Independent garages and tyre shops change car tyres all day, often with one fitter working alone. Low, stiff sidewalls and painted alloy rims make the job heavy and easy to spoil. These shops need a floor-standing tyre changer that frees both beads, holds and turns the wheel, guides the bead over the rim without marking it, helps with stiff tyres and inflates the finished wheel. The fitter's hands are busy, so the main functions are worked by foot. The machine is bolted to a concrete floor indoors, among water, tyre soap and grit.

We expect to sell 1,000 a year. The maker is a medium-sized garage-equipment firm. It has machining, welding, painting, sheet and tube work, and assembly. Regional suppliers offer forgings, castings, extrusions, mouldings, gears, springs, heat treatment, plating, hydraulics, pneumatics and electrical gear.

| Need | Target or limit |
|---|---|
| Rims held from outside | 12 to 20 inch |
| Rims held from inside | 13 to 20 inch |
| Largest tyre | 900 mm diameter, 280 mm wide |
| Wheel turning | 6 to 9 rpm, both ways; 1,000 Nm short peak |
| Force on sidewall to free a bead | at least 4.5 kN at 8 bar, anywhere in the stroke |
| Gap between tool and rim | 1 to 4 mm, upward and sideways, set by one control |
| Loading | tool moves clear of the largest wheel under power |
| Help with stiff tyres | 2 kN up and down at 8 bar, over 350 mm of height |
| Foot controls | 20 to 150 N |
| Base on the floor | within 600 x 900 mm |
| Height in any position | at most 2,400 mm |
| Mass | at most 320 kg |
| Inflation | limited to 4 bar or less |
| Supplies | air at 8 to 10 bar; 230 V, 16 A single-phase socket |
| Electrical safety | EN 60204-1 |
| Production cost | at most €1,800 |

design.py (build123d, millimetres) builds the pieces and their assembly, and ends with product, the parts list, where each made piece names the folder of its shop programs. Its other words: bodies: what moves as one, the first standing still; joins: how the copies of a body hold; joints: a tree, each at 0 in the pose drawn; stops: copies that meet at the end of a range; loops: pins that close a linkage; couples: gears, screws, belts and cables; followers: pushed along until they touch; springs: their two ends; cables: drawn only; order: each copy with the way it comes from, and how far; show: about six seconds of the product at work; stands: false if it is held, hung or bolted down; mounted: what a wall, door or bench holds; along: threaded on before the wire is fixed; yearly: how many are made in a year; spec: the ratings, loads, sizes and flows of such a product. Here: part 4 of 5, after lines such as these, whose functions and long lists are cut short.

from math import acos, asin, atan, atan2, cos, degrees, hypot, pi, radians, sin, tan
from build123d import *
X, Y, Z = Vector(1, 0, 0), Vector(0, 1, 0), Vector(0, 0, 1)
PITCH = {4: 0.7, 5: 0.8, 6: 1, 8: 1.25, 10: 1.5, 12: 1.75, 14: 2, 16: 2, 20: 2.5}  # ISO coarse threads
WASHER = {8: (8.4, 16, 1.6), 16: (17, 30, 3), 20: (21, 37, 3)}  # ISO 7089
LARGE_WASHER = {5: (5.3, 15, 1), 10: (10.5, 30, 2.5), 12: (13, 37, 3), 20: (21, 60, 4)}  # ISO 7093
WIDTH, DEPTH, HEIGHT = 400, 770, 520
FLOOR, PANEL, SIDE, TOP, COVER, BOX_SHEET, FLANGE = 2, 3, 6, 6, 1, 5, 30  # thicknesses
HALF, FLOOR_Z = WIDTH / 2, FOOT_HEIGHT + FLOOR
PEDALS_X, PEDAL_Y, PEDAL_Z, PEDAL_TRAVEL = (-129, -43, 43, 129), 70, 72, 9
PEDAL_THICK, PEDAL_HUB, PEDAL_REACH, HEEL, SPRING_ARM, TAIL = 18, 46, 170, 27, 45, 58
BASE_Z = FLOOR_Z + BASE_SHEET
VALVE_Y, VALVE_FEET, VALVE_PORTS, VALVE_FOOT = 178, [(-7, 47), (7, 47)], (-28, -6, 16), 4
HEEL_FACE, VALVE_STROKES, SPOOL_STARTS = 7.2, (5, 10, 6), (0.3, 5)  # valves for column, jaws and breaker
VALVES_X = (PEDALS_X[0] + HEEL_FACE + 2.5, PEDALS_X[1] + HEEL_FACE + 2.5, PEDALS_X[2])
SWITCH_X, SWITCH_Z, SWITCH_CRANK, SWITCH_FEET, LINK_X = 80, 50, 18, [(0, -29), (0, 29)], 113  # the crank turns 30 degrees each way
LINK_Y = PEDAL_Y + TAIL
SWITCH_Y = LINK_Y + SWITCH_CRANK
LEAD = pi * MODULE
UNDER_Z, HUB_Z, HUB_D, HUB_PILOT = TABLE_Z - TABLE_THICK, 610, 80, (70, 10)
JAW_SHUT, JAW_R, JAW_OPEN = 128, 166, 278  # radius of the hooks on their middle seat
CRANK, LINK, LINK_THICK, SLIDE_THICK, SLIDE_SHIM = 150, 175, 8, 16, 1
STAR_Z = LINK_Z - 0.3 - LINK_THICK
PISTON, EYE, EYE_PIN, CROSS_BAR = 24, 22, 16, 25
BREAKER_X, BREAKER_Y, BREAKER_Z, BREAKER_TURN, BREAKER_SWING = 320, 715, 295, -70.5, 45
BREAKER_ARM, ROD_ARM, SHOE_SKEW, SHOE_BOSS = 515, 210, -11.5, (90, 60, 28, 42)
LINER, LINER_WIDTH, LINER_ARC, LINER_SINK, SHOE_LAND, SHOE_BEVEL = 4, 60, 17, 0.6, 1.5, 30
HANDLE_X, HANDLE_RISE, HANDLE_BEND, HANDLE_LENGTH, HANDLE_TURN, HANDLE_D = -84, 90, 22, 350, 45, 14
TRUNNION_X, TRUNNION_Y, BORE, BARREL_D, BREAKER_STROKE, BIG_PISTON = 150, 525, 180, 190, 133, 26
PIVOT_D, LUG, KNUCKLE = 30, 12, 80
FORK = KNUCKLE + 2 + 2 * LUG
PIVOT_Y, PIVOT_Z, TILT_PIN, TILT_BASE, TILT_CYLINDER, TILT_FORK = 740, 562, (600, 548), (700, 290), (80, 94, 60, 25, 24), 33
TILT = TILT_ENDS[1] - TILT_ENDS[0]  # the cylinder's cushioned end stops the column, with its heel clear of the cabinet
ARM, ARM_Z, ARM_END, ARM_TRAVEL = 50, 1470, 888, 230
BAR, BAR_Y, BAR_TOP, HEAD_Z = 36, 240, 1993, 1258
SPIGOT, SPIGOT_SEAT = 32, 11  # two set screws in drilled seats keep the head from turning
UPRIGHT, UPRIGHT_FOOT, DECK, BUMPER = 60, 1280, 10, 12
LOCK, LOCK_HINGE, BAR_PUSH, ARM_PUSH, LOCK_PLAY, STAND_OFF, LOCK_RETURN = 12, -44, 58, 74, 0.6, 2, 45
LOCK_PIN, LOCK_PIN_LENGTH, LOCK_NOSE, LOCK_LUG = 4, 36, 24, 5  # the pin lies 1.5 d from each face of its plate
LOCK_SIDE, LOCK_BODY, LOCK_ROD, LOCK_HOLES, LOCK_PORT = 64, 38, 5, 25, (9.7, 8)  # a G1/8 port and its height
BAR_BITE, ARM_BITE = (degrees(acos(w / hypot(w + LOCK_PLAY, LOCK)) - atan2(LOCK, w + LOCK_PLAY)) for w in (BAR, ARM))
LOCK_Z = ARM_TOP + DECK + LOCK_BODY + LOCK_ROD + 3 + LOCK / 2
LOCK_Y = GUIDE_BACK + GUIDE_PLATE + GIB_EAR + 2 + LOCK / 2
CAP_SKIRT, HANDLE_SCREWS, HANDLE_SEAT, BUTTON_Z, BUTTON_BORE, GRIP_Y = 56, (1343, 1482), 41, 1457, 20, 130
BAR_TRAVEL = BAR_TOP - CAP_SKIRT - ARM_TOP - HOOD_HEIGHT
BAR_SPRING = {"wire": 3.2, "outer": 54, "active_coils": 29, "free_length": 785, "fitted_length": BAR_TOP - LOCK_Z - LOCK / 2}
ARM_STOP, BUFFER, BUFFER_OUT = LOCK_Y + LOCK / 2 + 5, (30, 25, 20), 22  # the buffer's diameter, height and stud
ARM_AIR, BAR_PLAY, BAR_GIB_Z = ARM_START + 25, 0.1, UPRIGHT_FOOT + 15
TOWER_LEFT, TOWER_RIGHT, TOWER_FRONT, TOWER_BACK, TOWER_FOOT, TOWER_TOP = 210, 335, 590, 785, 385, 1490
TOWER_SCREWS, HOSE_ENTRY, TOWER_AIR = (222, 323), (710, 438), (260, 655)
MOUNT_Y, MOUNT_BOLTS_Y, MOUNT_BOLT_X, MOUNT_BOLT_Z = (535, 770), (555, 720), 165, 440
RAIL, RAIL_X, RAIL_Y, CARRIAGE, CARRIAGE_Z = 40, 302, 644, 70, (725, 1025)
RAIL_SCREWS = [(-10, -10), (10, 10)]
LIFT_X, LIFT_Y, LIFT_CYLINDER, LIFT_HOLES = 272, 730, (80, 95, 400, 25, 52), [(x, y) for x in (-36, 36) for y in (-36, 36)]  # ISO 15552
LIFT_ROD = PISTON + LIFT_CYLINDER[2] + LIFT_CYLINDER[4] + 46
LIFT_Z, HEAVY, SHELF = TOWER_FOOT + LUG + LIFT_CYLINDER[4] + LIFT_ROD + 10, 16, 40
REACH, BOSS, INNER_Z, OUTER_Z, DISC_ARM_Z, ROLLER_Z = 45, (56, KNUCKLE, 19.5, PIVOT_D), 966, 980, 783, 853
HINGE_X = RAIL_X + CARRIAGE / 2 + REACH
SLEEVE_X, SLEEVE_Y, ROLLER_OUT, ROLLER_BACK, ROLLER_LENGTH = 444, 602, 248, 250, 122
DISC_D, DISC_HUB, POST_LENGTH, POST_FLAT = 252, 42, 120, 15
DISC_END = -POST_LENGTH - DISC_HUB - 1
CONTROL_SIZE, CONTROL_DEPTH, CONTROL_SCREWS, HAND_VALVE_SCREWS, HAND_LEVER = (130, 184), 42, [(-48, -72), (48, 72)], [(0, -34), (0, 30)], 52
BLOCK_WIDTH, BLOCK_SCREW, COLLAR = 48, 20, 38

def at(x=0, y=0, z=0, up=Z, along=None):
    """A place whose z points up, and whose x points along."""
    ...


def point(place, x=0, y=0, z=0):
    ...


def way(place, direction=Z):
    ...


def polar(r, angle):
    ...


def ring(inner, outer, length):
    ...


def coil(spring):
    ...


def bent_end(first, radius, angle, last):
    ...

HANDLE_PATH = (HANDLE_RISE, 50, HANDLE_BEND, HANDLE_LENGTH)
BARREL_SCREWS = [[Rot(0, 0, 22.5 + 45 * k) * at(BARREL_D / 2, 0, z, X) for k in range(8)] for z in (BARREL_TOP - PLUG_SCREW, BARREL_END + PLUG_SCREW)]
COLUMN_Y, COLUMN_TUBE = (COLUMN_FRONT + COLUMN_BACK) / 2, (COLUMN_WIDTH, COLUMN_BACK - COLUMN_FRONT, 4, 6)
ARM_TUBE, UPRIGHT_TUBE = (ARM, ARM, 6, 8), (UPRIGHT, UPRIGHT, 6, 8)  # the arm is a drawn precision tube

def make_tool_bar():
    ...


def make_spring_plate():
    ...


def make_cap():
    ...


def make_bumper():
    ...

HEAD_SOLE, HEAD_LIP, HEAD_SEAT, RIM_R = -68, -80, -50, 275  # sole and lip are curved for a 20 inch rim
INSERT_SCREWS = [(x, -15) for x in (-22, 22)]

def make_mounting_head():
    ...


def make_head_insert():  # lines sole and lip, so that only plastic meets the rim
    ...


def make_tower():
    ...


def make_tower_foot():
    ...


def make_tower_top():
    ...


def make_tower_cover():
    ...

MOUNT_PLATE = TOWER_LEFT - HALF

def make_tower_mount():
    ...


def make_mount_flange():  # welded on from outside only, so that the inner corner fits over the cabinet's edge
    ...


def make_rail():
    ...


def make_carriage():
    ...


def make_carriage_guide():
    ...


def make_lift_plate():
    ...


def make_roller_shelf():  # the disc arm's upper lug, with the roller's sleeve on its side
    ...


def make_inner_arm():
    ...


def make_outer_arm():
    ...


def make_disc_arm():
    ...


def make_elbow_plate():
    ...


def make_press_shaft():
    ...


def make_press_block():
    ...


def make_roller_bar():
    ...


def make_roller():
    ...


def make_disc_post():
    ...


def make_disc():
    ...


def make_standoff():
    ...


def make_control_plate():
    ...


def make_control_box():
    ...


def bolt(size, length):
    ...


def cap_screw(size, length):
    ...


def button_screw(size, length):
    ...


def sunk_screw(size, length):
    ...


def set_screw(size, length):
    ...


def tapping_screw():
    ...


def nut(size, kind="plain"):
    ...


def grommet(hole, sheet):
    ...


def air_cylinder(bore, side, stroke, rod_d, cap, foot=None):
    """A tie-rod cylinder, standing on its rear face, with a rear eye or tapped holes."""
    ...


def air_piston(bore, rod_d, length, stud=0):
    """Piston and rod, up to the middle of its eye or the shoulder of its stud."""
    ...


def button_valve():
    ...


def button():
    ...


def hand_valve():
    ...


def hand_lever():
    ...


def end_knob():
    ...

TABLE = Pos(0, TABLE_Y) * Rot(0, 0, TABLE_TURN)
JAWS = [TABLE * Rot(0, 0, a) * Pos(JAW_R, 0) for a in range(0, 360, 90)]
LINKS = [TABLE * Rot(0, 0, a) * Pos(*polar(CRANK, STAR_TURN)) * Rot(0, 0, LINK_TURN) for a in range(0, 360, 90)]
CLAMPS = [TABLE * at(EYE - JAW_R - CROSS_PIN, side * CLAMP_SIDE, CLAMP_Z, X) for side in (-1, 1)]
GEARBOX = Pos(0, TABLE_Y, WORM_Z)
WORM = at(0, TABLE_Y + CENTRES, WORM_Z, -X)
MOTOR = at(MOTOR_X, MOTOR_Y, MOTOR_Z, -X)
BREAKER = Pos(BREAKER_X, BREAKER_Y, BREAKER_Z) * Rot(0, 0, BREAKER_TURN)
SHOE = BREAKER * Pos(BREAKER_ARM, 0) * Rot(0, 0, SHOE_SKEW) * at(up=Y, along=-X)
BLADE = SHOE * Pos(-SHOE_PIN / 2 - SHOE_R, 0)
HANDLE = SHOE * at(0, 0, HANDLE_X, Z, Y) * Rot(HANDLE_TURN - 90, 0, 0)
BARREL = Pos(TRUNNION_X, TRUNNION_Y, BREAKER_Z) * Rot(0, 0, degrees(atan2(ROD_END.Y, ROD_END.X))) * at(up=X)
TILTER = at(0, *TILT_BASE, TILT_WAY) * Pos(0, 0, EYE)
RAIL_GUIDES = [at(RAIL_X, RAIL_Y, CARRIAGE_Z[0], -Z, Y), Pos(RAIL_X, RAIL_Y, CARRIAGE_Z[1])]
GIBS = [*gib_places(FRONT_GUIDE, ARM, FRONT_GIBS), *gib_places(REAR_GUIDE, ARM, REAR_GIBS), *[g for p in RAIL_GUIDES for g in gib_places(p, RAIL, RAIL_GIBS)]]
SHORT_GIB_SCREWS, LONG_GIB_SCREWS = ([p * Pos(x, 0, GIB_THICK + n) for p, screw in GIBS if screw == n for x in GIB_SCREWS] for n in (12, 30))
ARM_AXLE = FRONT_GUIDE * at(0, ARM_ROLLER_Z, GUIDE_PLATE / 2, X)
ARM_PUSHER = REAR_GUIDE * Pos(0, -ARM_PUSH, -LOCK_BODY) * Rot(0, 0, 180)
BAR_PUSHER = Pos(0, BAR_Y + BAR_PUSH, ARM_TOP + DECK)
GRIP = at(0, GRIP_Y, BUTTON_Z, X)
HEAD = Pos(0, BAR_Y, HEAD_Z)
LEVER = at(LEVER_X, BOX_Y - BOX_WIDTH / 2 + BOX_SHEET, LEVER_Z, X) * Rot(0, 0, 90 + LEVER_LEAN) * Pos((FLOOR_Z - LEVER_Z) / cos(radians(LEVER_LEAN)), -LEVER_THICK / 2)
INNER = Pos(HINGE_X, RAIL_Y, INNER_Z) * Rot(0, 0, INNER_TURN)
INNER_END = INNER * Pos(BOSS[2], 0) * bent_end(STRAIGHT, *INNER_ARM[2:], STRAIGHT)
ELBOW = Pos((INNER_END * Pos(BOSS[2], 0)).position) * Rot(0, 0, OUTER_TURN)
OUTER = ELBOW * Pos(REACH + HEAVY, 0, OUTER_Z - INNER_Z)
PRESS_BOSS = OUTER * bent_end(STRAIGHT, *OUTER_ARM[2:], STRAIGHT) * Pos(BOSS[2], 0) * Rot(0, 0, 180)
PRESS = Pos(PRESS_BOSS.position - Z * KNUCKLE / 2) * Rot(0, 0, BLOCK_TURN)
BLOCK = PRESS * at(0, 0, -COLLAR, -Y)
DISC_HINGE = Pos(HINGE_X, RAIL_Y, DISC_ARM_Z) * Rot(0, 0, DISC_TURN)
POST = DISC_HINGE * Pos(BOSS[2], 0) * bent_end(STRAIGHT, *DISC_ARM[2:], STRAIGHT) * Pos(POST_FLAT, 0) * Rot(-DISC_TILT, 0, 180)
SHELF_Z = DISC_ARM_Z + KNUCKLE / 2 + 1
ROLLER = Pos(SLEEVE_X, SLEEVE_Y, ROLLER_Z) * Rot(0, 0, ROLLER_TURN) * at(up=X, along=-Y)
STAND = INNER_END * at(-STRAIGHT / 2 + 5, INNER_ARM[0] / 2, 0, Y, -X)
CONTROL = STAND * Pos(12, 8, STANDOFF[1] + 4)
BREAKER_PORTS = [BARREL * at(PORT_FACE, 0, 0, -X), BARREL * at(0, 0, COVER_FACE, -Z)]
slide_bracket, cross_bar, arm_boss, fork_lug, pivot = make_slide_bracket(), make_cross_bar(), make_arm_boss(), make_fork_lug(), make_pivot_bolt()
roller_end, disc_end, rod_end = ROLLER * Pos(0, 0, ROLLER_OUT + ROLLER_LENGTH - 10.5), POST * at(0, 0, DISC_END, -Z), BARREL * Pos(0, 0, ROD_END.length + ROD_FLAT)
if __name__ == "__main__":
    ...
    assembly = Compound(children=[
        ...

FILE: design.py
        *[at(0, GRIP_Y + HANDLE_SEAT, z, -Y) * cap_screw(6, 45) for z in HANDLE_SCREWS],  # Handle screw
        at(0, GRIP_Y, BUTTON_Z, Y) * button_valve(),  # Button valve-1
        at(0, GRIP_Y, BUTTON_Z, Y) * button(),  # Button-1
        HEAD * make_tool_bar(),  # Tool bar-1
        HEAD * make_bumper(),  # Bumper-1

        HEAD * make_mounting_head(),  # Mounting head-1
        HEAD * at(0, 0, HEAD_SEAT, -Z) * cap_screw(10, 40),  # Head screw, thread lock-1
        HEAD * Pos(0, 0, HEAD_SOLE) * make_head_insert(),  # Head insert-1
        *[HEAD * at(x, y, HEAD_SOLE - LINER + LINER_SINK, -Z) * sunk_screw(4, 10) for x, y in INSERT_SCREWS],  # Liner screw
        *[HEAD * at(side * (SPIGOT_SEAT + 11.6), 0, -14, X * side) * set_screw(10, 12) for side in (-1, 1)],  # Head set screw, thread lock
        Pos(0, BAR_Y, LOCK_Z + LOCK / 2) * coil(BAR_SPRING),  # Bar spring-1
        Pos(0, BAR_Y, BAR_TOP) * make_spring_plate(),  # Spring plate-1
        Pos(0, BAR_Y, BAR_TOP) * make_cap(),  # Cap-1
        Pos(0, BAR_Y, BAR_TOP + 6.5) * ring(*LARGE_WASHER[10]),  # Cap washer-1
        Pos(0, BAR_Y, BAR_TOP + 9) * bolt(10, 25),  # Cap screw, thread lock-1

        at(HALF, 0, 0, X) * make_tower_mount(),  # Tower mount-1
        Pos(0, 0, HEIGHT) * make_mount_flange(),  # Mount flange-1
        *[Pos(MOUNT_BOLT_X, y, HEIGHT + MOUNT_PLATE) * bolt(12, 35) for y in MOUNT_BOLTS_Y],  # Mount bolt
        *[at(MOUNT_BOLT_X, y, HEIGHT - TOP, -Z) * nut(12, "lock") for y in MOUNT_BOLTS_Y],  # Mount nut
        *[at(HALF - SIDE, y, MOUNT_BOLT_Z, -X) * bolt(10, 16) for y in MOUNT_BOLTS_Y],  # Side bolt
        Pos(0, 0, TOWER_FOOT + LUG) * make_tower(),  # Tower-1
        Pos(0, 0, TOWER_FOOT) * make_tower_foot(),  # Tower foot-1
        Pos(0, 0, TOWER_TOP - LUG) * make_tower_top(),  # Tower top-1
        Pos(0, 0, TOWER_FOOT) * make_tower_cover(),  # Tower cover-1
        *[at(x, TOWER_BACK + COVER, z, Y) * button_screw(5, 10) for x in TOWER_SCREWS for z in (TOWER_FOOT + LUG / 2, TOWER_TOP - LUG / 2)],  # Tower screw
        at(TOWER_RIGHT + COVER, *HOSE_ENTRY, X) * grommet(26, COVER),  # Hose grommet-1
        at(*TOWER_AIR, TOWER_FOOT, -Z) * grommet(14, LUG),  # Foot grommet-1
        Pos(RAIL_X, RAIL_Y, TOWER_FOOT + LUG) * make_rail(),  # Rail-1
        *[at(RAIL_X + x, RAIL_Y + y, TOWER_FOOT, -Z) * bolt(10, 25) for x, y in RAIL_SCREWS],  # Rail bolt
        *[Pos(RAIL_X + x, RAIL_Y + y, TOWER_TOP) * sunk_screw(10, 25) for x, y in RAIL_SCREWS],  # Rail screw
        Pos(LIFT_X, LIFT_Y, TOWER_FOOT + LUG) * air_cylinder(*LIFT_CYLINDER, LIFT_HOLES),  # Lift cylinder-1
        Pos(LIFT_X, LIFT_Y, TOWER_FOOT + LUG + LIFT_CYLINDER[4]) * air_piston(LIFT_CYLINDER[0], LIFT_CYLINDER[3], LIFT_ROD, 20),  # Lift rod-1
        *[at(LIFT_X + x, LIFT_Y + y, TOWER_FOOT, -Z) * bolt(10, 25) for x, y in LIFT_HOLES],  # Lift bolt
        *[Pos(LIFT_X, LIFT_Y, LIFT_Z + z) * nut(20, "thin") for z in (-10, HEAVY)],  # Lift nut
        Pos(RAIL_X, RAIL_Y, CARRIAGE_Z[0]) * make_carriage(),  # Carriage-1
        *[p * make_carriage_guide() for p in RAIL_GUIDES],  # Carriage guide
        Pos(LIFT_X, LIFT_Y, LIFT_Z) * make_lift_plate(),  # Lift plate-1
        *[Pos(HINGE_X, RAIL_Y, z) * fork_lug for z in (DISC_ARM_Z - FORK / 2, INNER_Z - FORK / 2, INNER_Z + FORK / 2 - LUG)],  # Fork lug
        *[ELBOW * Pos(0, 0, z) * Rot(0, 0, 180) * fork_lug for z in (-FORK / 2, FORK / 2 - LUG)],  # Fork lug
        Pos(HINGE_X, RAIL_Y, SHELF_Z) * make_roller_shelf(),  # Roller shelf-1
        *[p * arm_boss for p in (INNER, INNER_END * Pos(BOSS[2], 0) * Rot(0, 0, 180), PRESS_BOSS, DISC_HINGE, ROLLER)],  # Arm boss
        INNER * Pos(BOSS[2], 0) * make_inner_arm(),  # Inner arm-1
        ELBOW * at(REACH, 0, 0, X, Z) * make_elbow_plate(),  # Elbow plate-1
        OUTER * make_outer_arm(),  # Outer arm-1
        PRESS * make_press_shaft(),  # Press shaft-1
        PRESS * Pos(0, 0, KNUCKLE + 0.5) * ring(*WASHER[20]),  # Press washer-1
        PRESS * Pos(0, 0, KNUCKLE + 3.5) * nut(20, "dome"),  # Dome nut-1
        BLOCK * make_press_block(),  # Press block-1
        BLOCK * Pos(0, -BLOCK_SCREW, BLOCK_WIDTH / 2) * ring(*WASHER[8]),  # Block washer-1
        BLOCK * Pos(0, -BLOCK_SCREW, BLOCK_WIDTH / 2 + WASHER[8][2]) * button_screw(8, 30),  # Block screw, thread lock-1
        ROLLER * make_roller_bar(),  # Roller bar-1
        ROLLER * Pos(0, 0, ROLLER_OUT + 0.2) * make_roller(),  # Roller-1
        ROLLER * at(0, 0, -ROLLER_BACK, -Z) * end_knob(),  # End knob-1
        DISC_HINGE * Pos(BOSS[2], 0) * make_disc_arm(),  # Disc arm-1
        POST * make_disc_post(),  # Disc post-1
        POST * Pos(0, 0, DISC_END + 0.5) * make_disc(),  # Disc-1
        roller_end * ring(*LARGE_WASHER[10]),  # Roller washer-1
        roller_end * Pos(0, 0, 2.5) * bolt(10, 20),  # Roller bolt, thread lock-1
        disc_end * ring(*LARGE_WASHER[12]),  # Disc washer-1
        disc_end * Pos(0, 0, 3) * bolt(12, 20),  # Disc bolt, thread lock-1
        STAND * make_standoff(),  # Standoff-1
        CONTROL * Pos(0, 0, -4) * make_control_plate(),  # Control plate-1
        CONTROL * make_control_box(),  # Control box-1
        *[CONTROL * at(x, y, -4, -Z) * tapping_screw() for x, y in CONTROL_SCREWS],  # Control screw
        CONTROL * hand_valve(),  # Hand valve-1
        CONTROL * Pos(0, HAND_LEVER, 20) * hand_lever(),  # Hand lever-1
        *[CONTROL * Pos(x, y, 6) * cap_screw(4, 10) for x, y in HAND_VALVE_SCREWS],  # Hand valve screw
    ])


def made(material, finish, *names, **more):
    return {name: {"folder": name.lower().replace(" ", "_"), "material": material, "finish": finish, **more} for name in names}


def bought(what, *names, **more):
    return {name: {"bought": what, **more} for name in names}


def thread(d, start, end, male=True, pitch=None):
    return {"male": male, "d": d, "pitch": pitch or PITCH[d], "from": start, "to": end}


def stem(d, start, end, pitch=None):
    return [thread(d, [0, 0, -start], [0, 0, -end], pitch=pitch)]


GREEN, BLACK, GREY, ZINC = "#2f9e28 paint", "black paint", "#566b80 paint", "zinc steel"
MILD, STRONG, C45, ALLOY = "mild steel S235", "structural steel S355", "steel C45", "alloy steel 42CrMo4"
TURNING, ALUMINIUM, CASTING = "free-cutting steel 11SMnPb30", "aluminium 6061-T6", "aluminium A356"

MOTOR_NAME = "motor 230 V 1.1 kW 1400 rpm, IEC 80 B3, with 35 uF capacitor and thermal cut-out"
SWITCH_NAME = "reversing switch 230 V 16 A, L-0-R at 30 degrees, spring return"
TILT_VALVE = "5/2 push-pull valve G1/4 10 bar with silencers and rod eye, two detents of 160 N"
JAW_VALVE = "5/3 push-pull valve G1/4 10 bar with silencers and rod eye, closed centre, three detents of 160 N"
BREAKER_VALVE = "5/2 plunger valve G1/4 10 bar with silencers, switching at 3 mm of 6, spring return"
LIFT_NAME = "air cylinder ISO 15552 80 x 400, 10 bar"
LOCK_NAME = "short-stroke air cylinder 50 x 10, 10 bar, spring return"

PIECES = {
    **made(MILD, GREEN, "Floor plate", "Foot", "Front panel", "Rear panel", "Top plate", "Top rail", "Cross rib", "Left cover", "Pad box cap", "Motor bracket", "Column lug", "Tilt lug",
           "Column", "Cheek", "Toe plate", "Guide tube", "Front guide", "Rear guide", "Arm lock lug"),
    **made(STRONG, GREEN, "Side panel", "Pad box", "Breaker lug", "Trunnion lug"),
    **made(MILD, GREY, "Upright", "Gusset", "Lower guide", "Upper guide", "Bar lock lug"),
    **made(MILD, BLACK, "Pot bracket", "Pedal plate", "Pedal base", "Centre plate", "Slide bracket", "Shoe boss",
           "Tower mount", "Mount flange", "Tower foot", "Tower top", "Tower cover", "Standoff", "Control plate", "Arm boss"),
    **made(STRONG, BLACK, "Slide", "Driven slide", "Cross bar", "Breaker arm", "Tower", "Carriage", "Carriage guide", "Lift plate", "Fork lug", "Roller shelf", "Inner arm", "Elbow plate", "Outer arm", "Disc arm", "Disc post"),
    **made(MILD, ZINC, "Spacer", "Switch link", "Centre washer", "Spring plate"),
    **made(MILD, ZINC, "Breaker handle", threads=[thread(HANDLE_D, point(bent_end(*HANDLE_PATH)), point(bent_end(*HANDLE_PATH), -24))]),
    **made("steel DC01", "steel", "Worm shim", "Slide shim"),
    **made(STRONG, ZINC, "Table", "Hub", "Link", "Shoe", "Shoe pin", "Tool arm"),
    **made(TURNING, ZINC, "Pedal shaft", "Link sleeve", "Crank pin", "Arm roller"),
    **made("wear steel 450 HB", ZINC, "Tyre lever"),
    **made(C45, ZINC, "Carrier", "Pivot bolt", "Column pin", "Rod pin", "Press shaft"),
    **made(ALLOY, ZINC, "Tilt pin", "Tilt base pin"),
    **made(C45, "chrome", "Breaker rod"), **made(ALLOY, "chrome", "Roller bar"),
    **made(C45, "blackened steel", "Arm lock plate", "Bar lock plate", "Rail"),
    **made(ALLOY, "blackened steel", "Jaw", "Mounting head", "Tool bar"),
    **made(ALLOY, "steel", "Worm", "Output shaft"),
    **made(CASTING, "aluminium", "Gear housing", "Gear cover", "Pedal"),
    **made(CASTING, "#33343c paint", "Handle"),
    **made(ALUMINIUM, "aluminium", "Worm cap", "Blind cap", "Large pulley", "Small pulley", "Breaker head", "Breaker cover", "Breaker piston"),
    **made(ALUMINIUM, "black anodised", "Union core", "Breaker barrel"), **made("acetal (POM)", "black plastic", "Union ring"),
    **made("phosphor bronze", "bronze", "Guide pad"),
    **made("rubber NR", "black rubber", "Tyre pad", "Bumper"),
    **made("PP", "black plastic", "Soap pot", "Pot lid", "Shoe liner"),
    **made("ABS", "#3a3b46 plastic", "Hood", "Control box"),
    **made("PA6", "#262a36 plastic", "Cap", "Roller", "Disc", "Head insert"), **made("PA6-GF30", "#262a36 plastic", "Press block"),
    **made("spring steel", "blackened steel", "Return spring", "Bar spring", "Park spring"),
    **made(STRONG, GREEN, "Spring anchor"), **made(STRONG, ZINC, "Buffer lug"),
    **bought(MOTOR_NAME, "Motor", finish="dark grey paint", grams=9000), **bought(MOTOR_NAME, "Motor rotor", finish="steel", grams=1900),
    **bought(SWITCH_NAME, "Reversing switch", finish="black plastic", grams=180),
    **bought(SWITCH_NAME, "Switch lever", finish="steel", grams=30, threads=[thread(5, [LINK_X - SWITCH_X, -SWITCH_CRANK, 0], [LINK_X - 8 - SWITCH_X, -SWITCH_CRANK, 0], False)]),
    **bought("thermal circuit breaker 250 V 10 A with M12 x 1 bush", "Circuit breaker", finish="black plastic", grams=25, threads=stem(12, 0, -10, 1)),
    **bought("plug CEE 7/7 250 V 16 A with earth, on its cord", "Mains plug", finish="black plastic", grams=60),
    **bought(TILT_VALVE, "Tilt valve", finish="aluminium", grams=180), **bought(TILT_VALVE, "Tilt spool", finish="steel", grams=50),
    **bought(JAW_VALVE, "Jaw valve", finish="aluminium", grams=180), **bought(JAW_VALVE, "Jaw spool", finish="steel", grams=50),
    **bought(BREAKER_VALVE, "Breaker valve", finish="aluminium", grams=180), **bought(BREAKER_VALVE, "Breaker spool", finish="steel", grams=50),

    **bought("3/2 push-pull valve M20 x 1.5, 10 bar with detent", "Button valve", finish="brass", grams=35, threads=stem(BUTTON_BORE, 0, -26, 1.5)),
    **bought("3/2 push-pull valve M20 x 1.5, 10 bar with detent", "Button", finish="yellow plastic", grams=20),
    **bought("5/3 hand lever valve G1/4 10 bar, spring centred, closed centre", "Hand valve", finish="aluminium", grams=250),
    **bought("5/3 hand lever valve G1/4 10 bar, spring centred, closed centre", "Hand lever", finish="black plastic", grams=30),
    **bought("air cylinder 70 x 300, 10 bar, with eyes", "Clamp cylinder", finish="aluminium", grams=2200),
    **bought("air cylinder 70 x 300, 10 bar, with eyes", "Clamp rod", finish="chrome", grams=1200),
    **bought("air cylinder 80 x 60, 10 bar, cushioned, with eyes and exhaust throttles", "Tilt cylinder", finish="aluminium", grams=1700),
    **bought("air cylinder 80 x 60, 10 bar, cushioned, with eyes and exhaust throttles", "Tilt rod", finish="chrome", grams=1000),

    **bought(LIFT_NAME, "Lift cylinder", finish="aluminium", grams=3500, threads=[thread(10, [x, y, 0], [x, y, 18], False) for x, y in LIFT_HOLES]),
    **bought(LIFT_NAME, "Lift rod", finish="chrome", grams=2300, threads=stem(20, -LIFT_ROD, -LIFT_ROD - 40, 1.5)),
    **bought(LOCK_NAME, "Lock cylinder", finish="black anodised", grams=280, threads=[thread(8, [s * LOCK_HOLES, s * LOCK_HOLES, LOCK_BODY - 16], [s * LOCK_HOLES, s * LOCK_HOLES, LOCK_BODY], False) for s in (-1, 1)]
             + [thread(LOCK_PORT[0], [-LOCK_SIDE / 2, 0, LOCK_PORT[1]], [6 - LOCK_SIDE / 2, 0, LOCK_PORT[1]], False, 0.907)]),
    **bought(LOCK_NAME, "Lock piston", finish="steel", grams=120),
    **bought("filter, regulator and lubricator G1/4 10 bar with gauge, branch block and inlet plug", "Air service unit", finish="aluminium", grams=700),
    **bought("tyre inflator with gauge, hose and chuck, limited to 3.5 bar", "Inflator", material="zinc", finish="black rubber", inside="white paint", grams=350),
    **bought("ball bearing 6010-2RS 50 x 80 x 16", "Main bearing inner", "Main bearing outer", finish="steel", grams=130),
    **bought("taper roller bearing 30205 25 x 52 x 16.25", "Worm bearing inner", "Worm bearing outer", finish="steel", grams=75),
    **bought("throated worm wheel for a DIN 3976 4 x 40 worm, 56 teeth, CuSn12 rim on an iron hub, bore 55 H7 with keyway", "Worm wheel", material="phosphor bronze", finish="bronze", grams=7600),
    **bought("radial shaft seal DIN 3760 25 x 35 x 7", "Worm seal", material="rubber NBR", finish="black rubber"),
    **bought("V-belt XPZ 912", "Belt", material="rubber CR", finish="black rubber", grams=60),
    **bought("parallel key DIN 6885 16 x 10", "Wheel key", finish="steel"),
    **bought("parallel key DIN 6885 14 x 9", "Table key", finish="steel"),
    **bought("parallel key DIN 6885 6 x 6", "Pulley key", finish="steel"),
    **bought("circlip DIN 471 80", "Hub circlip", material="spring steel", finish="blackened steel", flexible=True),
    **bought("circlip DIN 471 55", "Wheel circlip", material="spring steel", finish="blackened steel", flexible=True),
    **bought("hardened dowel pin ISO 8734 12 x 50", "Shoe stop", finish="steel"),
    **bought("shoulder screw 6 x 5 M5", "Link screw, thread lock", finish="blackened steel", threads=stem(5, 5, 13)),
    **bought("shoulder screw ISO 7379 16 x 40 M12", "Trunnion screw, thread lock", finish="blackened steel", threads=stem(12, 40, 58)),
    **bought("shoulder screw ISO 7379 10 x 40 M8", "Spring post, thread lock", finish="blackened steel", threads=stem(8, 40, 53)),
    **bought(f"spring pin ISO 8752 {LOCK_PIN} x {LOCK_PIN_LENGTH}", "Lock pin", material="spring steel", finish="blackened steel"),
    **bought("hexagon bolt ISO 4014 M10 x 140", "Roller axle", finish=ZINC, threads=stem(10, 108, 140)),
    **bought("brass set screw DIN 913 M10 x 16", "Bar gib screw, thread lock", material="brass C360", finish="brass", threads=stem(10, 0, 16)),
    **bought("large washer ISO 7093 5", "Pad washer", finish="blackened steel"), **bought("large washer ISO 7093 10", "Roller washer", "Cap washer", finish=ZINC),
    **bought("large washer ISO 7093 12", "Disc washer", finish=ZINC), **bought("large washer ISO 7093 20", "Shoe washer", finish=ZINC),
    **bought("serrated washer DIN 6798 6", "Earth washer", finish=ZINC), **bought("ring terminal M6", "Earth terminal", finish="brass"),
    **bought("push-in fitting M6 for 6 mm tube", "Ring fitting", finish="brass", threads=stem(6, 0, 5)),
    **bought("push-in swivel elbow M6 for 6 mm tube", "Core fitting", finish="brass", threads=stem(6, 0, 5)),
    **bought("push-in fitting G1/8 for 4 mm tube", "Lock fitting", finish="brass", threads=stem(LOCK_PORT[0], 0, 5, 0.907)),
    **bought("push-in fitting M10 for 8 mm tube", "Breaker fitting", finish="brass", threads=stem(10, 0, 5)),
    **bought("cable gland M16 x 1.5 with strain relief", "Cable gland", finish="brass", threads=stem(16, 0, 10, 1.5)),
    **{name: {"bought": f"grommet {hole} for {sheet} mm sheet", "material": "rubber NBR", "finish": "black rubber"}
       for name, hole, sheet in (("Rear grommet", 14, PANEL), ("Grommet", 20, TOP), ("Arm grommet", 14, ARM_TUBE[2]), ("Hose grommet", 26, COVER), ("Foot grommet", 14, LUG))},
    **bought("gland lock nut M16 x 1.5", "Gland nut", finish="brass", threads=[thread(16, [0, 0, 0], [0, 0, 5], False, 1.5)]),
    **bought("panel nut M12 x 1", "Panel nut", finish="brass", threads=[thread(12, [0, 0, 0], [0, 0, 5], False, 1)]),
    **bought("ball knob 40 with M14 bush", "Ball knob", finish="#262a36 plastic", grams=45, threads=[thread(HANDLE_D, [0, 0, 0], [0, 0, -20], False)]),
    **bought("mushroom knob 48 with M10 stud", "End knob", finish="black plastic", grams=45, threads=stem(10, 0, 16)),
    **bought("rubber buffer 30 x 25, NR 70 Shore A, with steel base and M8 x 20 stud", "Arm buffer, thread lock", finish="black rubber", grams=40, threads=stem(8, 0, BUFFER[2])),
    **bought("ORING 70x2.5", "Union seal"), **bought("ORING 20x2.5", "Rod seal"), **bought("ORING 16x2", "Collar seal"), **bought("ORING 171x5", "Piston seal"), **bought("ORING 172x5", "Barrel seal"),
    **bought("plain bush ISO 3547 20 x 23 x 20, PTFE lined", "Rod bush", finish="bronze", grams=15), **bought("rod wiper 20 x 28 x 5, metal cased", "Rod wiper", material="rubber NBR", finish="black rubber"),
    **bought("split guide band 180 x 175 x 5.5", "Piston band", material="PTFE", finish="brown plastic", flexible=True),
    **bought("DIN6799 12", "Pedal clip", "Cross bar clip", "Tilt clip"), **bought("DIN6799 8", "Anchor clip"), **bought("ISO2338 6x16", "Dowel"), **bought("ISO2338 10x20", "Jaw dowel"), **bought("TAPPING 4.2x13", "Control screw"),
    **bought("STUD M6x16", "Spring stud", "Union stud"), **bought("CLINCH M5", "Cover nut"), **bought("CLINCH M6", "Pedal unit nut"),
    **bought("ISO7380 M5x8", "Cover screw"), **bought("ISO7380 M5x10", "Hood screw", "Tower screw"), **bought("ISO7380 M8x16", "Barrel screw"), **bought("ISO7380 M8x40", "Arm lock screw"),
    **bought("ISO10642 M4x10", "Liner screw", finish="blackened steel"), **bought("ISO7380 M5x20", "Pad screw, thread lock", finish="blackened steel"), **bought("ISO7380 M6x8", "Bracket screw", finish="blackened steel"),
    **bought("ISO7380 M6x12", "Pedal unit screw", finish="blackened steel"), **bought("ISO7380 M8x30", "Block screw, thread lock", finish="blackened steel"),
    **bought("ISO4762 M4x8", "Valve screw", "Switch screw", "Inflator screw"), **bought("ISO4762 M4x10", "Hand valve screw"), **bought("ISO4762 M6x8", "Arm stop, thread lock"),
    **bought("ISO4762 M6x20", "Worm cap screw"), **bought("ISO4762 M6x45", "Bar lock screw", "Handle screw", finish="blackened steel"),
    **bought("ISO4762 M8x70", "Spring screw, thread lock"), **bought("ISO4762 M10x20", "Jaw screw", finish="blackened steel"),
    **bought("ISO4017 M6x16", "Service screw", "Earth stud"), **bought("ISO4017 M8x25", "Gear cover bolt"), **bought("ISO4017 M8x30", "Motor bolt"), **bought("ISO4017 M10x16", "Side bolt"),
    **bought("ISO4017 M10x20", "Roller bolt, thread lock"), **bought("ISO4017 M10x25", "Gearbox bolt", "Cap screw, thread lock", "Lift bolt", "Rail bolt", finish="blackened steel"),
    **bought("ISO4017 M10x40", "Link bolt, thread lock", finish="blackened steel"), **bought("ISO4017 M12x20", "Disc bolt, thread lock"), **bought("ISO4017 M12x35", "Mount bolt"),
    **bought("ISO10642 M10x20", "Crank screw, thread lock"), **bought("ISO10642 M10x25", "Rail screw"), **bought("ISO10642 M10x30", "Slide screw, thread lock"),
    **bought("ISO4762 M10x40", "Head screw, thread lock"), **bought("ISO10642 M12x35", "Centre screw, thread lock"),
    **bought("ISO4026 M6x10", "Pulley screw, thread lock"), **bought("ISO4026 M6x16", "Core screw, thread lock"), **bought("ISO4026 M8x20", "Bar adjuster"), **bought("ISO4026 M8x45", "Arm adjuster"),
    **bought("ISO4026 M10x10", "Grease plug"), **bought("ISO4026 M10x12", "Head set screw, thread lock"),
    **bought("ISO4026 M12x12", "Short gib screw, thread lock"), **bought("ISO4026 M12x30", "Long gib screw, thread lock"),
    **bought("ISO4032 M6", "Earth nut"), **bought("ISO4032 M20", "Pivot nut, thread lock"), **bought("ISO4035 M8", "Adjuster nut"), **bought("ISO4035 M20x1.5", "Lift nut"), **bought("DIN1587 M20", "Dome nut"),
    **bought("ISO7040 M6", "Service nut"), **bought("ISO7040 M10", "Axle nut"), **bought("ISO7040 M8", "Motor nut"), **bought("ISO7040 M12", "Mount nut"), **bought("ISO7040 M16", "Rod nut"), **bought("ISO7040 M20", "Shoe nut"),
    **bought("ISO7089 M8", "Motor washer"), **bought("ISO7089 M8", "Block washer", finish="blackened steel"), **bought("ISO7089 M16", "Rod washer"), **bought("ISO7089 M20", "Pivot washer", "Press washer"),
}


def each(name, *numbers):
    """Copies of a piece: each("Jaw", 4) gives all four, each("Jaw", 1, 3) those two."""
    return [f"{name}-{n}" for n in (range(1, numbers[0] + 1) if len(numbers) == 1 else numbers)]


def one(*names):
    return [name if name[-1].isdigit() or name[0] == "@" else f"{name}-1" for name in names]


def joined(how, first, *others):
    return [[*one(first, other), how] for other in others]


def put(copies, *moves, **more):
    """A step of assembly; the moves lead from the copies' place outward."""
    step = {"put": one(copies) if isinstance(copies, str) else one(*copies), **more}
    if len(moves) == 1:
        return {**step, "from": list(moves[0].normalized()), "travel": moves[0].length}
    return {**step, "path": [list(move) for move in moves]} if moves else step


def out(place, length=300, direction=Z):
    return Vector(way(place, direction)) * length


def group(name, *steps):
    return {"group": name, "steps": list(steps)}


def joint(name, kind, on, moves, place, axis, span=None, **more):
    return {"name": name, "type": kind, "on": on, "moves": moves, "at": list(place), "axis": list(axis), **({"range": span} if span else {}), **more}


def stop(name, value, *between):
    return {"joint": name, "at": value, "between": one(*between)}


def cable(d, finish, *through):
    return {"d": d, "finish": finish, "through": [[body, list(place), list(direction)] for body, place, direction in through]}


def tube(*through, d=6):
    return cable(d, "black plastic", *through)


def port(valve, k):
    return VALVES_X[valve], VALVE_Y + VALVE_PORTS[k], BASE_Z + 40


def cap_ports(cylinder):
    return cylinder[4] / 2, 1.5 * cylinder[4] + PISTON + cylinder[2]


def through_arm(z, valve_port):
    path = (((0, ARM_END), -Y), ((0, ARM_AIR + 40), -Y), ((-ARM / 2, ARM_AIR), -X), ((-UPRIGHT / 2 - 8, BAR_Y), -Y))
    return *[("tool arm", (*place, ARM_Z + z), heading) for place, heading in path], ("tool arm", point(GRIP, valve_port, 0, -9), X)


FOUR, THREE = (1, 2, 3, 4), (1, 2, 3)
LEFT = -X * 700  # out through the cabinet's open side
BAR_LOCK_TRAVEL, ARM_LOCK_TRAVEL = (round((push - LOCK_HINGE) * sin(radians(bite)) + STAND_OFF - 0.2, 2) for push, bite in ((BAR_PUSH, BAR_BITE), (ARM_PUSH, ARM_BITE)))
ARM_PADS, RAIL_PADS = each("Guide pad", *range(1, 8)), each("Guide pad", *range(8, 16))
ARM_GIB_SCREWS, RAIL_GIB_SCREWS = each("Short gib screw, thread lock", 2) + each("Long gib screw, thread lock", 6), each("Short gib screw, thread lock", *range(3, 11))
GIB_STEPS = {f"Guide pad-{n}": put(f"Guide pad-{n}", out(p, -8), out(p, 60, Y)) for n, (p, _) in enumerate(GIBS, 1)}
GIB_STEPS |= {f"{size} gib screw, thread lock-{n}": put(f"{size} gib screw, thread lock-{n}", out(p, 60)) for size, places in (("Short", SHORT_GIB_SCREWS), ("Long", LONG_GIB_SCREWS)) for n, p in enumerate(places, 1)}
VALVES, SPOOLS = one("Tilt valve", "Jaw valve", "Breaker valve"), one("Tilt spool", "Jaw spool", "Breaker spool")
CARRIAGE_FRAME = one("Carriage", "Lift plate", "Roller shelf", "Arm boss-5", *each("Fork lug", 3), *each("Carriage guide", 2), *RAIL_PADS, *RAIL_GIB_SCREWS)

BODIES = {
    "frame": [],
    **{f"pedal {n}": [f"Pedal-{n}", f"Link screw, thread lock-{n + 2}"] for n in (1, 2)}, "pedal 3": ["Pedal-3"],
    "pedal 4": one("Pedal-4", "Link screw, thread lock-1"),
    **{f"spool {n}": [spool] for n, spool in zip(THREE, SPOOLS)},
    "switch": one("Switch lever", "Link screw, thread lock-2"),
    "switch link": one("Switch link"),
    "rotor": one("Motor rotor", "Small pulley", "Pulley key-1", "Pulley screw, thread lock-1"),
    "worm": one("Worm", "Large pulley", "Pulley key-2", "Pulley screw, thread lock-2", *each("Worm bearing inner", 2)),
    "table": one("Output shaft", "Worm wheel", "Wheel circlip", "Wheel key", "Table key", "Table", "Hub", "Centre washer", "Centre screw, thread lock", "Hub circlip", "Union core", "Core screw, thread lock",
                 *each("Main bearing inner", 2), *each("Union seal", 3), *each("Core fitting", 2)),
    "centre plate": one("Centre plate"),
    **{f"link {n}": [f"Link-{n}", f"Crank pin-{n}", f"Crank screw, thread lock-{n}"] for n in FOUR},
    **{f"jaw {n}": [f"{name}-{n}" for name in ("Jaw", "Jaw screw", "Jaw dowel", "Carrier", "Slide shim", "Slide screw, thread lock", "Link sleeve", "Link bolt, thread lock")] + more for n, more in zip(FOUR, (
        one("Driven slide-1", "Slide bracket-1", "Cross bar-1", *each("Cross bar clip", 1, 2)), ["Slide-1"],
        one("Driven slide-2", "Slide bracket-2", "Cross bar-2", *each("Cross bar clip", 3, 4)), ["Slide-2"]))},
    **{f"clamp cylinder {n}": [f"Clamp cylinder-{n}"] for n in (1, 2)}, **{f"clamp rod {n}": [f"Clamp rod-{n}"] for n in (1, 2)},
    "breaker arm": one("Breaker arm", "Shoe boss", "Shoe stop", "Spring post, thread lock"),
    "shoe": one("Shoe pin", "Shoe washer", "Shoe nut", "Shoe", "Shoe liner", "Breaker handle", "Ball knob", *each("Liner screw", 2)),
    "breaker cylinder": one("Breaker barrel", "Breaker head", "Breaker cover", "Rod seal", "Rod bush", "Rod wiper", *each("Barrel seal", 2), *each("Breaker fitting", 2), *each("Barrel screw", 16), *each("Trunnion screw, thread lock", 2)),
    "breaker piston": one("Breaker piston", "Piston seal", "Piston band", "Collar seal", "Breaker rod", "Rod washer", *each("Rod nut", 2)), "rod pin": one("Rod pin"),
    "column": one("Column", "Toe plate", "Guide tube", "Front guide", "Rear guide", "Tilt pin", "Lock cylinder", "Lock fitting", "Inflator", "Spring screw, thread lock", "Roller axle", "Axle nut", *ARM_PADS, *ARM_GIB_SCREWS,
                  *each("Cheek", 2), *each("Tilt clip", 2), *each("Spacer", 4, 5), *each("Inflator screw", 2), *each("Arm lock lug", 2), *each("Arm lock screw", 2)),
    "tilt cylinder": one("Tilt cylinder"), "tilt rod": one("Tilt rod"), "arm roller": one("Arm roller"),
    "arm lock plate": one("Arm lock plate", "Lock pin", "Arm adjuster", "Adjuster nut", "Return spring-4"), "arm lock piston": one("Lock piston"),
    "tool arm": one("Tool arm", "Upright", "Gusset", "Lower guide", "Upper guide", "Arm grommet", "Hood", "Handle", "Button valve", "Lock cylinder-2", "Lock fitting-2", "Bar gib screw, thread lock",
                    "Arm stop, thread lock", "Buffer lug", "Arm buffer, thread lock", *each("Bar lock lug", 2), *each("Bar lock screw", 2), *each("Hood screw", 2), *each("Handle screw", 2)),
    "bar lock plate": one("Bar lock plate", "Lock pin-2", "Bar adjuster", "Adjuster nut-2", "Bar spring"), "bar lock piston": one("Lock piston-2"), "button": one("Button"),
    "tool bar": one("Tool bar", "Bumper", "Mounting head", "Head screw, thread lock", "Head insert", *each("Liner screw", 3, 4), "Spring plate", "Cap", "Cap washer", "Cap screw, thread lock", *each("Head set screw, thread lock", 2)),
    "carriage": one(*CARRIAGE_FRAME, "Lift rod", *each("Lift nut", 2), *each("Pivot bolt", 2, 4), *each("Pivot washer", 2, 4), *each("Pivot nut, thread lock", 2, 4)),
    "inner arm": one("Inner arm", "Standoff", "Control plate", "Control box", "Hand valve", *each("Arm boss", 2), *each("Control screw", 2), *each("Hand valve screw", 2)),
    "hand lever": one("Hand lever"),
    "outer arm": one("Outer arm", "Elbow plate", "Arm boss-3", "Pivot bolt-3", "Pivot washer-3", "Pivot nut, thread lock-3", *each("Fork lug", 4, 5)),
    "press block": one("Press shaft", "Press washer", "Dome nut", "Press block", "Block washer", "Block screw, thread lock"),
    "roller bar": one("Roller bar", "End knob", "Roller washer", "Roller bolt, thread lock"), "roller": one("Roller"),
    "disc arm": one("Disc arm", "Disc post", "Arm boss-4", "Disc washer", "Disc bolt, thread lock"), "disc": one("Disc"),
}

JOINS = [  # welds are MIG fillets and butts; nuts and studs in sheet are self-clinching; dowels are m6 in H7 holes, drawn at their nominal size
    *joined("weld", "Floor plate", *each("Foot", 2), "Front panel", "Rear panel", "Side panel", "Motor bracket", "Pad box", *each("Tilt lug", 2)),
    *joined("weld", "Side panel", "Front panel", "Rear panel", "Pad box", "Motor bracket", *each("Breaker lug", 2), *each("Trunnion lug", 2)),
    *joined("weld", "Top plate", "Front panel", "Rear panel", "Side panel", "Top rail", "Cross rib", *each("Column lug", 2), *each("Tilt lug", 2)),
    *joined("weld", "Top rail", "Front panel", "Rear panel"), *joined("weld", "Cross rib", "Top rail", "Side panel"),
    *joined("weld", "Rear panel", *each("Tilt lug", 2)), *joined("weld", "Pad box", "Pad box cap"), *joined("weld", "Pedal plate", "Pedal base"),
    *joined("weld", "Table", "Hub"), *[j for n in (1, 2) for j in joined("weld", f"Slide bracket-{n}", f"Driven slide-{n}", f"Cross bar-{n}")],
    *joined("weld", "Breaker lug", "Spring anchor"), *joined("weld", "Breaker arm", "Shoe boss"), *joined("weld", "Shoe pin", "Shoe", "Breaker handle"),
    *joined("weld", "Column", *each("Cheek", 2), "Guide tube"), *joined("weld", "Toe plate", *each("Cheek", 2)),
    *joined("weld", "Guide tube", "Front guide", "Rear guide"), *joined("weld", "Rear guide", *each("Arm lock lug", 2)),
    *joined("weld", "Upright", "Tool arm", "Gusset", "Lower guide", "Upper guide"), *joined("weld", "Tool arm", "Gusset", "Buffer lug"), *joined("weld", "Upper guide", *each("Bar lock lug", 2)),
    *joined("weld", "Tower", "Tower foot", "Tower top", "Tower mount"), *joined("weld", "Tower foot", "Tower mount"), *joined("weld", "Mount flange", "Tower mount", "Tower"),
    *joined("weld", "Carriage", "Lift plate", "Roller shelf", *each("Fork lug", 3), *each("Carriage guide", 2)), *joined("weld", "Roller shelf", "Arm boss-5"),
    *joined("weld", "Inner arm", *each("Arm boss", 2), "Standoff"), *joined("weld", "Standoff", "Control plate"),
    *joined("weld", "Elbow plate", *each("Fork lug", 4, 5), "Outer arm"), *joined("weld", "Outer arm", "Arm boss-3"), *joined("weld", "Disc arm", "Arm boss-4", "Disc post"),
    *joined("press", "Output shaft", "Worm wheel", *each("Main bearing inner", 2)), *joined("press", "Worm", *each("Worm bearing inner", 2)),
    *joined("press", "Pedal base", *each("Spring stud", 3)), *joined("press", "Front panel", *each("Pedal unit nut", 4), *each("Cover nut", 2)), *joined("press", "Rear panel", *each("Cover nut", 3, 4)),
    *joined("press", "Shoe boss", "Shoe stop"), *joined("press", "Worm cap", "Worm seal"), *[j for n in FOUR for j in joined("press", f"Jaw-{n}", f"Jaw dowel-{n}")],
    *joined("press", "Top plate", *each("Union stud", 2)), *joined("press", "Breaker head", "Rod bush", "Rod wiper"), *joined("press", "Arm lock plate", "Lock pin"), *joined("press", "Bar lock plate", "Lock pin-2"),
    *joined("press", "Gear housing", "Main bearing outer-2", *each("Dowel", 2)),
    *joined("rests", "Soap pot", "Pot bracket"), *joined("rests", "Pot lid", "Soap pot"), *joined("rests", "Tyre lever", "Floor plate", "Pad box"),
]

JOINTS = [  # a cylinder under holds_by holds by the air in it, and a lock plate only while its cylinder has air
    # The column's pedal stays down until it is lifted; the jaws' pedal stays down (open), level (stop) or lifted (close)
    *[joint(f"pedal {n}", "hinge", "frame", f"pedal {n}", (x, PEDAL_Y, PEDAL_Z), X, [-PEDAL_TRAVEL * (n % 2 == 0), PEDAL_TRAVEL], **({"holds_by": [SPOOLS[n - 1], VALVES[n - 1]]} if n < 3 else {}))
      for n, x in zip(FOUR, PEDALS_X)],
    *[joint(f"spool {n}", "slide", "frame", f"spool {n}", (x, VALVE_Y - 35, PEDAL_Z - HEEL), Y, [0, VALVE_STROKES[2]] if n == 3 else None) for n, x in zip(THREE, VALVES_X)],
    joint("switch", "hinge", "frame", "switch", (SWITCH_X + 20, SWITCH_Y, SWITCH_Z), X, [-32, 32]),
    joint("switch link", "hinge", "pedal 4", "switch link", (LINK_X + 2.5, LINK_Y, PEDAL_Z), X),
    joint("motor", "hinge", "frame", "rotor", MOTOR.position, -X),
    joint("worm", "hinge", "frame", "worm", WORM.position, -X),
    joint("table", "hinge", "frame", "table", GEARBOX.position, Z),
    joint("jaws", "slide", "table", "jaw 1", point(JAWS[0], z=UNDER_Z), way(JAWS[0], X), [JAW_SHUT - JAW_R, JAW_OPEN - JAW_R], holds_by=one("Clamp rod", "Clamp cylinder")),
    *[joint(f"jaw {n}", "slide", "table", f"jaw {n}", point(p, z=UNDER_Z), way(p, X)) for n, p in zip(FOUR[1:], JAWS[1:])],
    *[joint(f"clamp eye {n}", "hinge", "jaw 3", f"clamp cylinder {n}", point(p, z=-EYE), way(TABLE, Y)) for n, p in zip(FOUR, CLAMPS)],
    *[joint(f"clamp stroke {n}", "slide", f"clamp cylinder {n}", f"clamp rod {n}", point(p, z=100), way(p)) for n, p in zip(FOUR, CLAMPS)],
    joint("centre plate", "hinge", "table", "centre plate", point(TABLE, z=STAR_Z + LINK_THICK / 2), Z),
    *[joint(f"link {n}", "hinge", "centre plate", f"link {n}", point(p, z=STAR_Z + LINK_THICK / 2), Z) for n, p in zip(FOUR, LINKS)],
    joint("breaker", "hinge", "frame", "breaker arm", BREAKER.position, Z, [0, BREAKER_SWING], holds_by="hand", after={"breaker stroke": BREAKER_STROKE}),
    joint("shoe", "hinge", "breaker arm", "shoe", SHOE.position, way(SHOE), [-65, 47], holds_by=one("Shoe washer", "Shoe boss"), after={"breaker stroke": BREAKER_STROKE, "breaker": 20}),
    joint("breaker trunnion", "hinge", "frame", "breaker cylinder", BARREL.position, Z),
    joint("breaker stroke", "slide", "breaker cylinder", "breaker piston", BARREL.position, way(BARREL), [0, BREAKER_STROKE], holds_by="load"),
    joint("rod pin", "slide", "breaker piston", "rod pin", point(BREAKER, ROD_ARM), way(BARREL)),

    joint("tilt", "hinge", "frame", "column", (0, PIVOT_Y, PIVOT_Z), -X, [0, TILT], holds_by=one("Tilt rod", "Tilt cylinder")),
    joint("tilt base", "hinge", "frame", "tilt cylinder", (0, *TILT_BASE), X),
    joint("tilt stroke", "slide", "tilt cylinder", "tilt rod", point(TILTER, z=100), way(TILTER)),

    joint("reach", "slide", "column", "tool arm", (0, COLUMN_Y, ARM_Z), Y, [0, ARM_TRAVEL], holds_by=one("Arm lock plate", "Tool arm")),
    joint("head", "slide", "tool arm", "tool bar", (0, BAR_Y, ARM_Z), -Z, [0, BAR_TRAVEL], holds_by=one("Bar lock plate", "Tool bar"), after={"reach": 100}),  # clear of the helper's arm
    joint("button", "slide", "tool arm", "button", GRIP.position, Y, [0, 8]),
    joint("arm roller", "hinge", "column", "arm roller", ARM_AXLE.position, X),
    joint("arm lock", "slide", "column", "arm lock piston", ARM_PUSHER.position, Y, [0, ARM_LOCK_TRAVEL], after={"reach": 100, "arm lock plate.slide": STAND_OFF}),
    joint("bar lock", "slide", "tool arm", "bar lock piston", BAR_PUSHER.position, Z, [0, BAR_LOCK_TRAVEL], after={"bar lock plate.slide": STAND_OFF}),
    joint("arm lock plate", "turn-slide", "column", "arm lock plate", (0, LOCK_Y, ARM_Z - LOCK_HINGE), Y, {"slide": [0, STAND_OFF], "turn": [0, ARM_BITE]}, about=[1, 0, 0], after={"reach": 100}),
    joint("bar lock plate", "turn-slide", "tool arm", "bar lock plate", (0, BAR_Y + LOCK_HINGE, LOCK_Z), Z, {"slide": [0, STAND_OFF], "turn": [0, BAR_BITE]}, about=[1, 0, 0]),
    joint("lift", "slide", "frame", "carriage", (RAIL_X, RAIL_Y, sum(CARRIAGE_Z) / 2), Z, [0, LIFT_CYLINDER[2]], holds_by=one("Lift rod", "Lift cylinder"), after={"tilt": TILT}),  # clear of the head
    joint("hand lever", "hinge", "inner arm", "hand lever", point(CONTROL, 0, HAND_LEVER, 20), way(CONTROL, X), [-15, 15], holds_by=one("Hand lever", "Hand valve")),
    joint("shoulder", "hinge", "carriage", "inner arm", INNER.position, Z, [-76, 48], holds_by="hand"),
    joint("elbow", "hinge", "inner arm", "outer arm", ELBOW.position, Z, [-41, 118], holds_by="hand"),
    joint("press block", "hinge", "outer arm", "press block", PRESS_BOSS.position, Z),
    joint("roller bar", "turn-slide", "carriage", "roller bar", ROLLER.position, way(ROLLER), [KNUCKLE / 2 - ROLLER_OUT, ROLLER_BACK - KNUCKLE / 2], holds_by="hand", after={"elbow": 40}),
    joint("roller", "hinge", "roller bar", "roller", point(ROLLER, z=ROLLER_OUT + 50), way(ROLLER)),
    joint("disc arm", "hinge", "carriage", "disc arm", DISC_HINGE.position, Z, [-18, 156], holds_by="hand"),
    joint("disc", "hinge", "disc arm", "disc", point(POST, z=-POST_LENGTH - 15), way(POST)),
]

ORDER = [
    group("front panel", put("Front panel"), put(each("Cover nut", 2), X * 30, Y * 50), put(each("Pedal unit nut", 4), Y * 50)),
    group("rear panel", put("Rear panel"), put(each("Cover nut", 3, 4), X * 30, -Y * 50)),
    group("lower lug", put("Breaker lug"), put("Spring anchor", -Z * 30)),
    group("cabinet", put("Floor plate"), put(each("Foot", 2), -Z * 50), put("Side panel", X * 200), put("@front panel", -Y * 100), put("@rear panel", Y * 100),
          put(each("Trunnion lug", 2), LEFT), put(each("Tilt lug", 2), Z * 550), put("Motor bracket", LEFT), put("Top rail", Z * 100), put("Cross rib", Z * 100), put("Top plate", Z * 50), put("Pad box", X * 150),
          put("Pad box cap", X * 150), put("@lower lug", X * 250), put("Breaker lug-2", X * 250), put(each("Column lug", 2), Z * 50)),
    put("@cabinet"), put(each("Union stud", 2), -Z * 90, LEFT), put("Rear grommet", Y * 100), put("Grommet", Z * 100), put("Grommet-2", Y * 50, LEFT),
    put(["Tilt cylinder", "Tilt rod"], -Z * 120, LEFT, turn={"at": [0, *TILT_PIN], "axis": [1, 0, 0], "angle": -18}),
    put("Tilt base pin", LEFT), put(each("Tilt clip", 3, 4), -Y * 25, -Z * 60, -Y * 40, LEFT),
    group("wheel", put("Output shaft"), put("Wheel key", X * 60), put("Worm wheel", Z * 340), put("Wheel circlip", Z * 300), put(["Main bearing inner", "Main bearing outer"], -Z * 50)),
    group("gearbox", put("Gear housing"), put("@wheel", -Z * 330), put(["Main bearing inner-2", "Main bearing outer-2"], Z * 220),
          put("Worm", -X * 240, lead=LEAD, at=list(WORM.position)),
          *[step for n, side, cap in ((1, -X, "Worm cap"), (2, X, "Blind cap"))
            for step in (put([f"Worm bearing inner-{n}", f"Worm bearing outer-{n}"], side * 150), put(f"Worm shim-{n}", side * 150),
                         put(cap, side * 150), put(each("Worm cap screw", *range(4 * n - 3, 4 * n + 1)), side * 100))],
          put("Worm seal", -X * 100), put(each("Grease plug", 3), Z * 250), put(each("Dowel", 2), -Z * 60), put("Gear cover", -Z * 60), put(each("Gear cover bolt", 6), -Z * 60),
          put("Pulley key-2", Y * 100), put("Large pulley", -X * 80), put("Pulley screw, thread lock-2", out(WORM, 150, Y))),
    put("@gearbox", -Z * 246, Y * 22, LEFT), put(each("Gearbox bolt", 6), Z * 220),
    group("motor", put(["Motor", "Motor rotor"]), put("Pulley key", Y * 100), put("Small pulley", -X * 80), put("Pulley screw, thread lock", out(MOTOR, 150, Y))),
    put("@motor", LEFT), put(each("Motor washer", 4), Y * 40, LEFT), put(each("Motor bolt", 4), Y * 40, LEFT),
    put(each("Motor washer", 5, 7), -Y * 14, -Z * 30, LEFT), put(each("Motor washer", 6, 8), -Y * 14, Z * 40, LEFT),
    put(each("Motor nut", 1, 3), -Y * 12.5, -Z * 30, LEFT), put(each("Motor nut", 2, 4), -Y * 12.5, Z * 40, LEFT),
    put("Belt", in_place="wound"),  # laid on its pulleys while the motor is slid up in its slots
    group("piston", put("Breaker piston"), put("Collar seal", out(BARREL, 40)), put("Breaker rod", out(BARREL, 80)), put("Rod nut", out(BARREL, -60)), put("Piston seal", out(BARREL, -80)), put("Piston band", in_place="opened")),
    group("head", put("Breaker head"), put("Rod seal", out(BARREL, 50)), put("Rod bush", out(BARREL, -50)), put("Rod wiper", out(BARREL, 50)), put("Barrel seal", out(BARREL, -50))),
    group("cover", put("Breaker cover"), put("Barrel seal-2", out(BARREL, 50))),
    group("breaker cylinder", put("Breaker barrel"), put("@head", out(BARREL, 60)), put("@piston", out(BARREL, -550)), put("@cover", out(BARREL, -60)),
          *[put(f"Barrel screw-{n + 1}", out(BARREL * p, 40)) for n, p in enumerate(sum(BARREL_SCREWS, []))], *[put(f"Breaker fitting-{n + 1}", out(p, 30)) for n, p in enumerate(BREAKER_PORTS)]),
    put("@breaker cylinder", out(BARREL, -700)), put("Trunnion screw, thread lock-1", -Z * 62, LEFT), put("Trunnion screw, thread lock-2", Z * 62, -X * 60, -Y * 130, -Z * 60, LEFT),
    put("Tyre pad", X * 150), put(each("Pad washer", 2), X * 150), put(each("Pad screw, thread lock", 2), X * 150), put("Tyre lever", out(LEVER, 260, X), -Y * 400),
    put("Pot bracket", X * 150), put(each("Bracket screw", 2), X * 200), put("Soap pot", Z * 350), put("Pot lid", Z * 250),
    group("shoe", put("Shoe pin"), put("Shoe", out(SHOE, -60, X)), put("Breaker handle", Z * 200), put("Shoe liner", out(SHOE, -100)),
          *[put(f"Liner screw-{n}", out(BLADE, -60, Vector(polar(1, a)))) for n, a in ((1, -LINER_ARC), (2, LINER_ARC))], put("Ball knob", out(HANDLE * bent_end(*HANDLE_PATH), 60, X))),
    group("breaker arm", put("Breaker arm"), put("Shoe boss", out(BREAKER, 100, X)), put("Shoe stop", out(SHOE, -60)), put("Rod pin", Z * 120),
          put("@shoe", out(SHOE, -200)), put("Shoe washer", out(SHOE, 100)), put("Shoe nut", out(SHOE, 100))),
    put("@breaker arm", out(BARREL)), put("Rod washer", out(BARREL)), put("Rod nut-2", out(BARREL)), put("Pivot bolt", Z * 400), put("Pivot washer", -Z * 40, X * 250), put("Pivot nut, thread lock", -Z * 40, X * 250),
    put("Park spring", -Z * 40, X * 400), put("Spring post, thread lock", -Z * 70, X * 400), put("Anchor clip", -Y * 30, X * 400),
    group("pedal unit", put("Pedal base"), put("Pedal plate", -Y * 50), put(each("Spring stud", 3), -Z * 30), put(each("Return spring", 3), Z * 220), put(each("Pedal", 4), Y * 370),
          put(each("Spacer", 3), Z * 200), put("Pedal shaft", -X * 380), put(each("Pedal clip", 2), Z * 200), put("Switch link", Y * 260), put("Link screw, thread lock", -X * 20, Y * 260),
          put(["Reversing switch", "Switch lever"], Y * 160), put(each("Switch screw", 2), Z * 200), put("Link screw, thread lock-2", X * 100),
          *[put(unit, Y * 200) for unit in zip(VALVES, SPOOLS)], put(each("Valve screw", 6), Z * 200), put(each("Link screw, thread lock", 3, 4), X * 22, Y * 30, Z * 200)),
    put("@pedal unit", -Y * 350), put(each("Pedal unit screw", 4), -Y * 150),
    group("union core", put("Union core"), *[put(f"Union seal-{n}", -Z * 60) for n in THREE[::-1]], put(each("Core fitting", 2), Z * 30)),
    put("Union ring", Z * 220), put(each("Ring fitting", 2), Y * 30, Z * 250),
    put("@union core", Z * 220), put("Core screw, thread lock", out(TABLE, 700, Y)), put("Table key", X * 700),
    *[group(f"slide {n}", put(f"Driven slide-{n}"), put(f"Slide bracket-{n}", -Z * 30), put(f"Cross bar-{n}", out(TABLE, 200, Y))) for n in (1, 2)],
    *[group(f"jaw {n}", put(f"Jaw-{n}"), put(f"Jaw dowel-{n}", -Z * 30)) for n in FOUR],
    group("linkage", put("Centre plate"), put(each("Crank pin", 4), -Z * 30), put(each("Link", 4), Z * 30), put(each("Crank screw, thread lock", 4), Z * 40)),
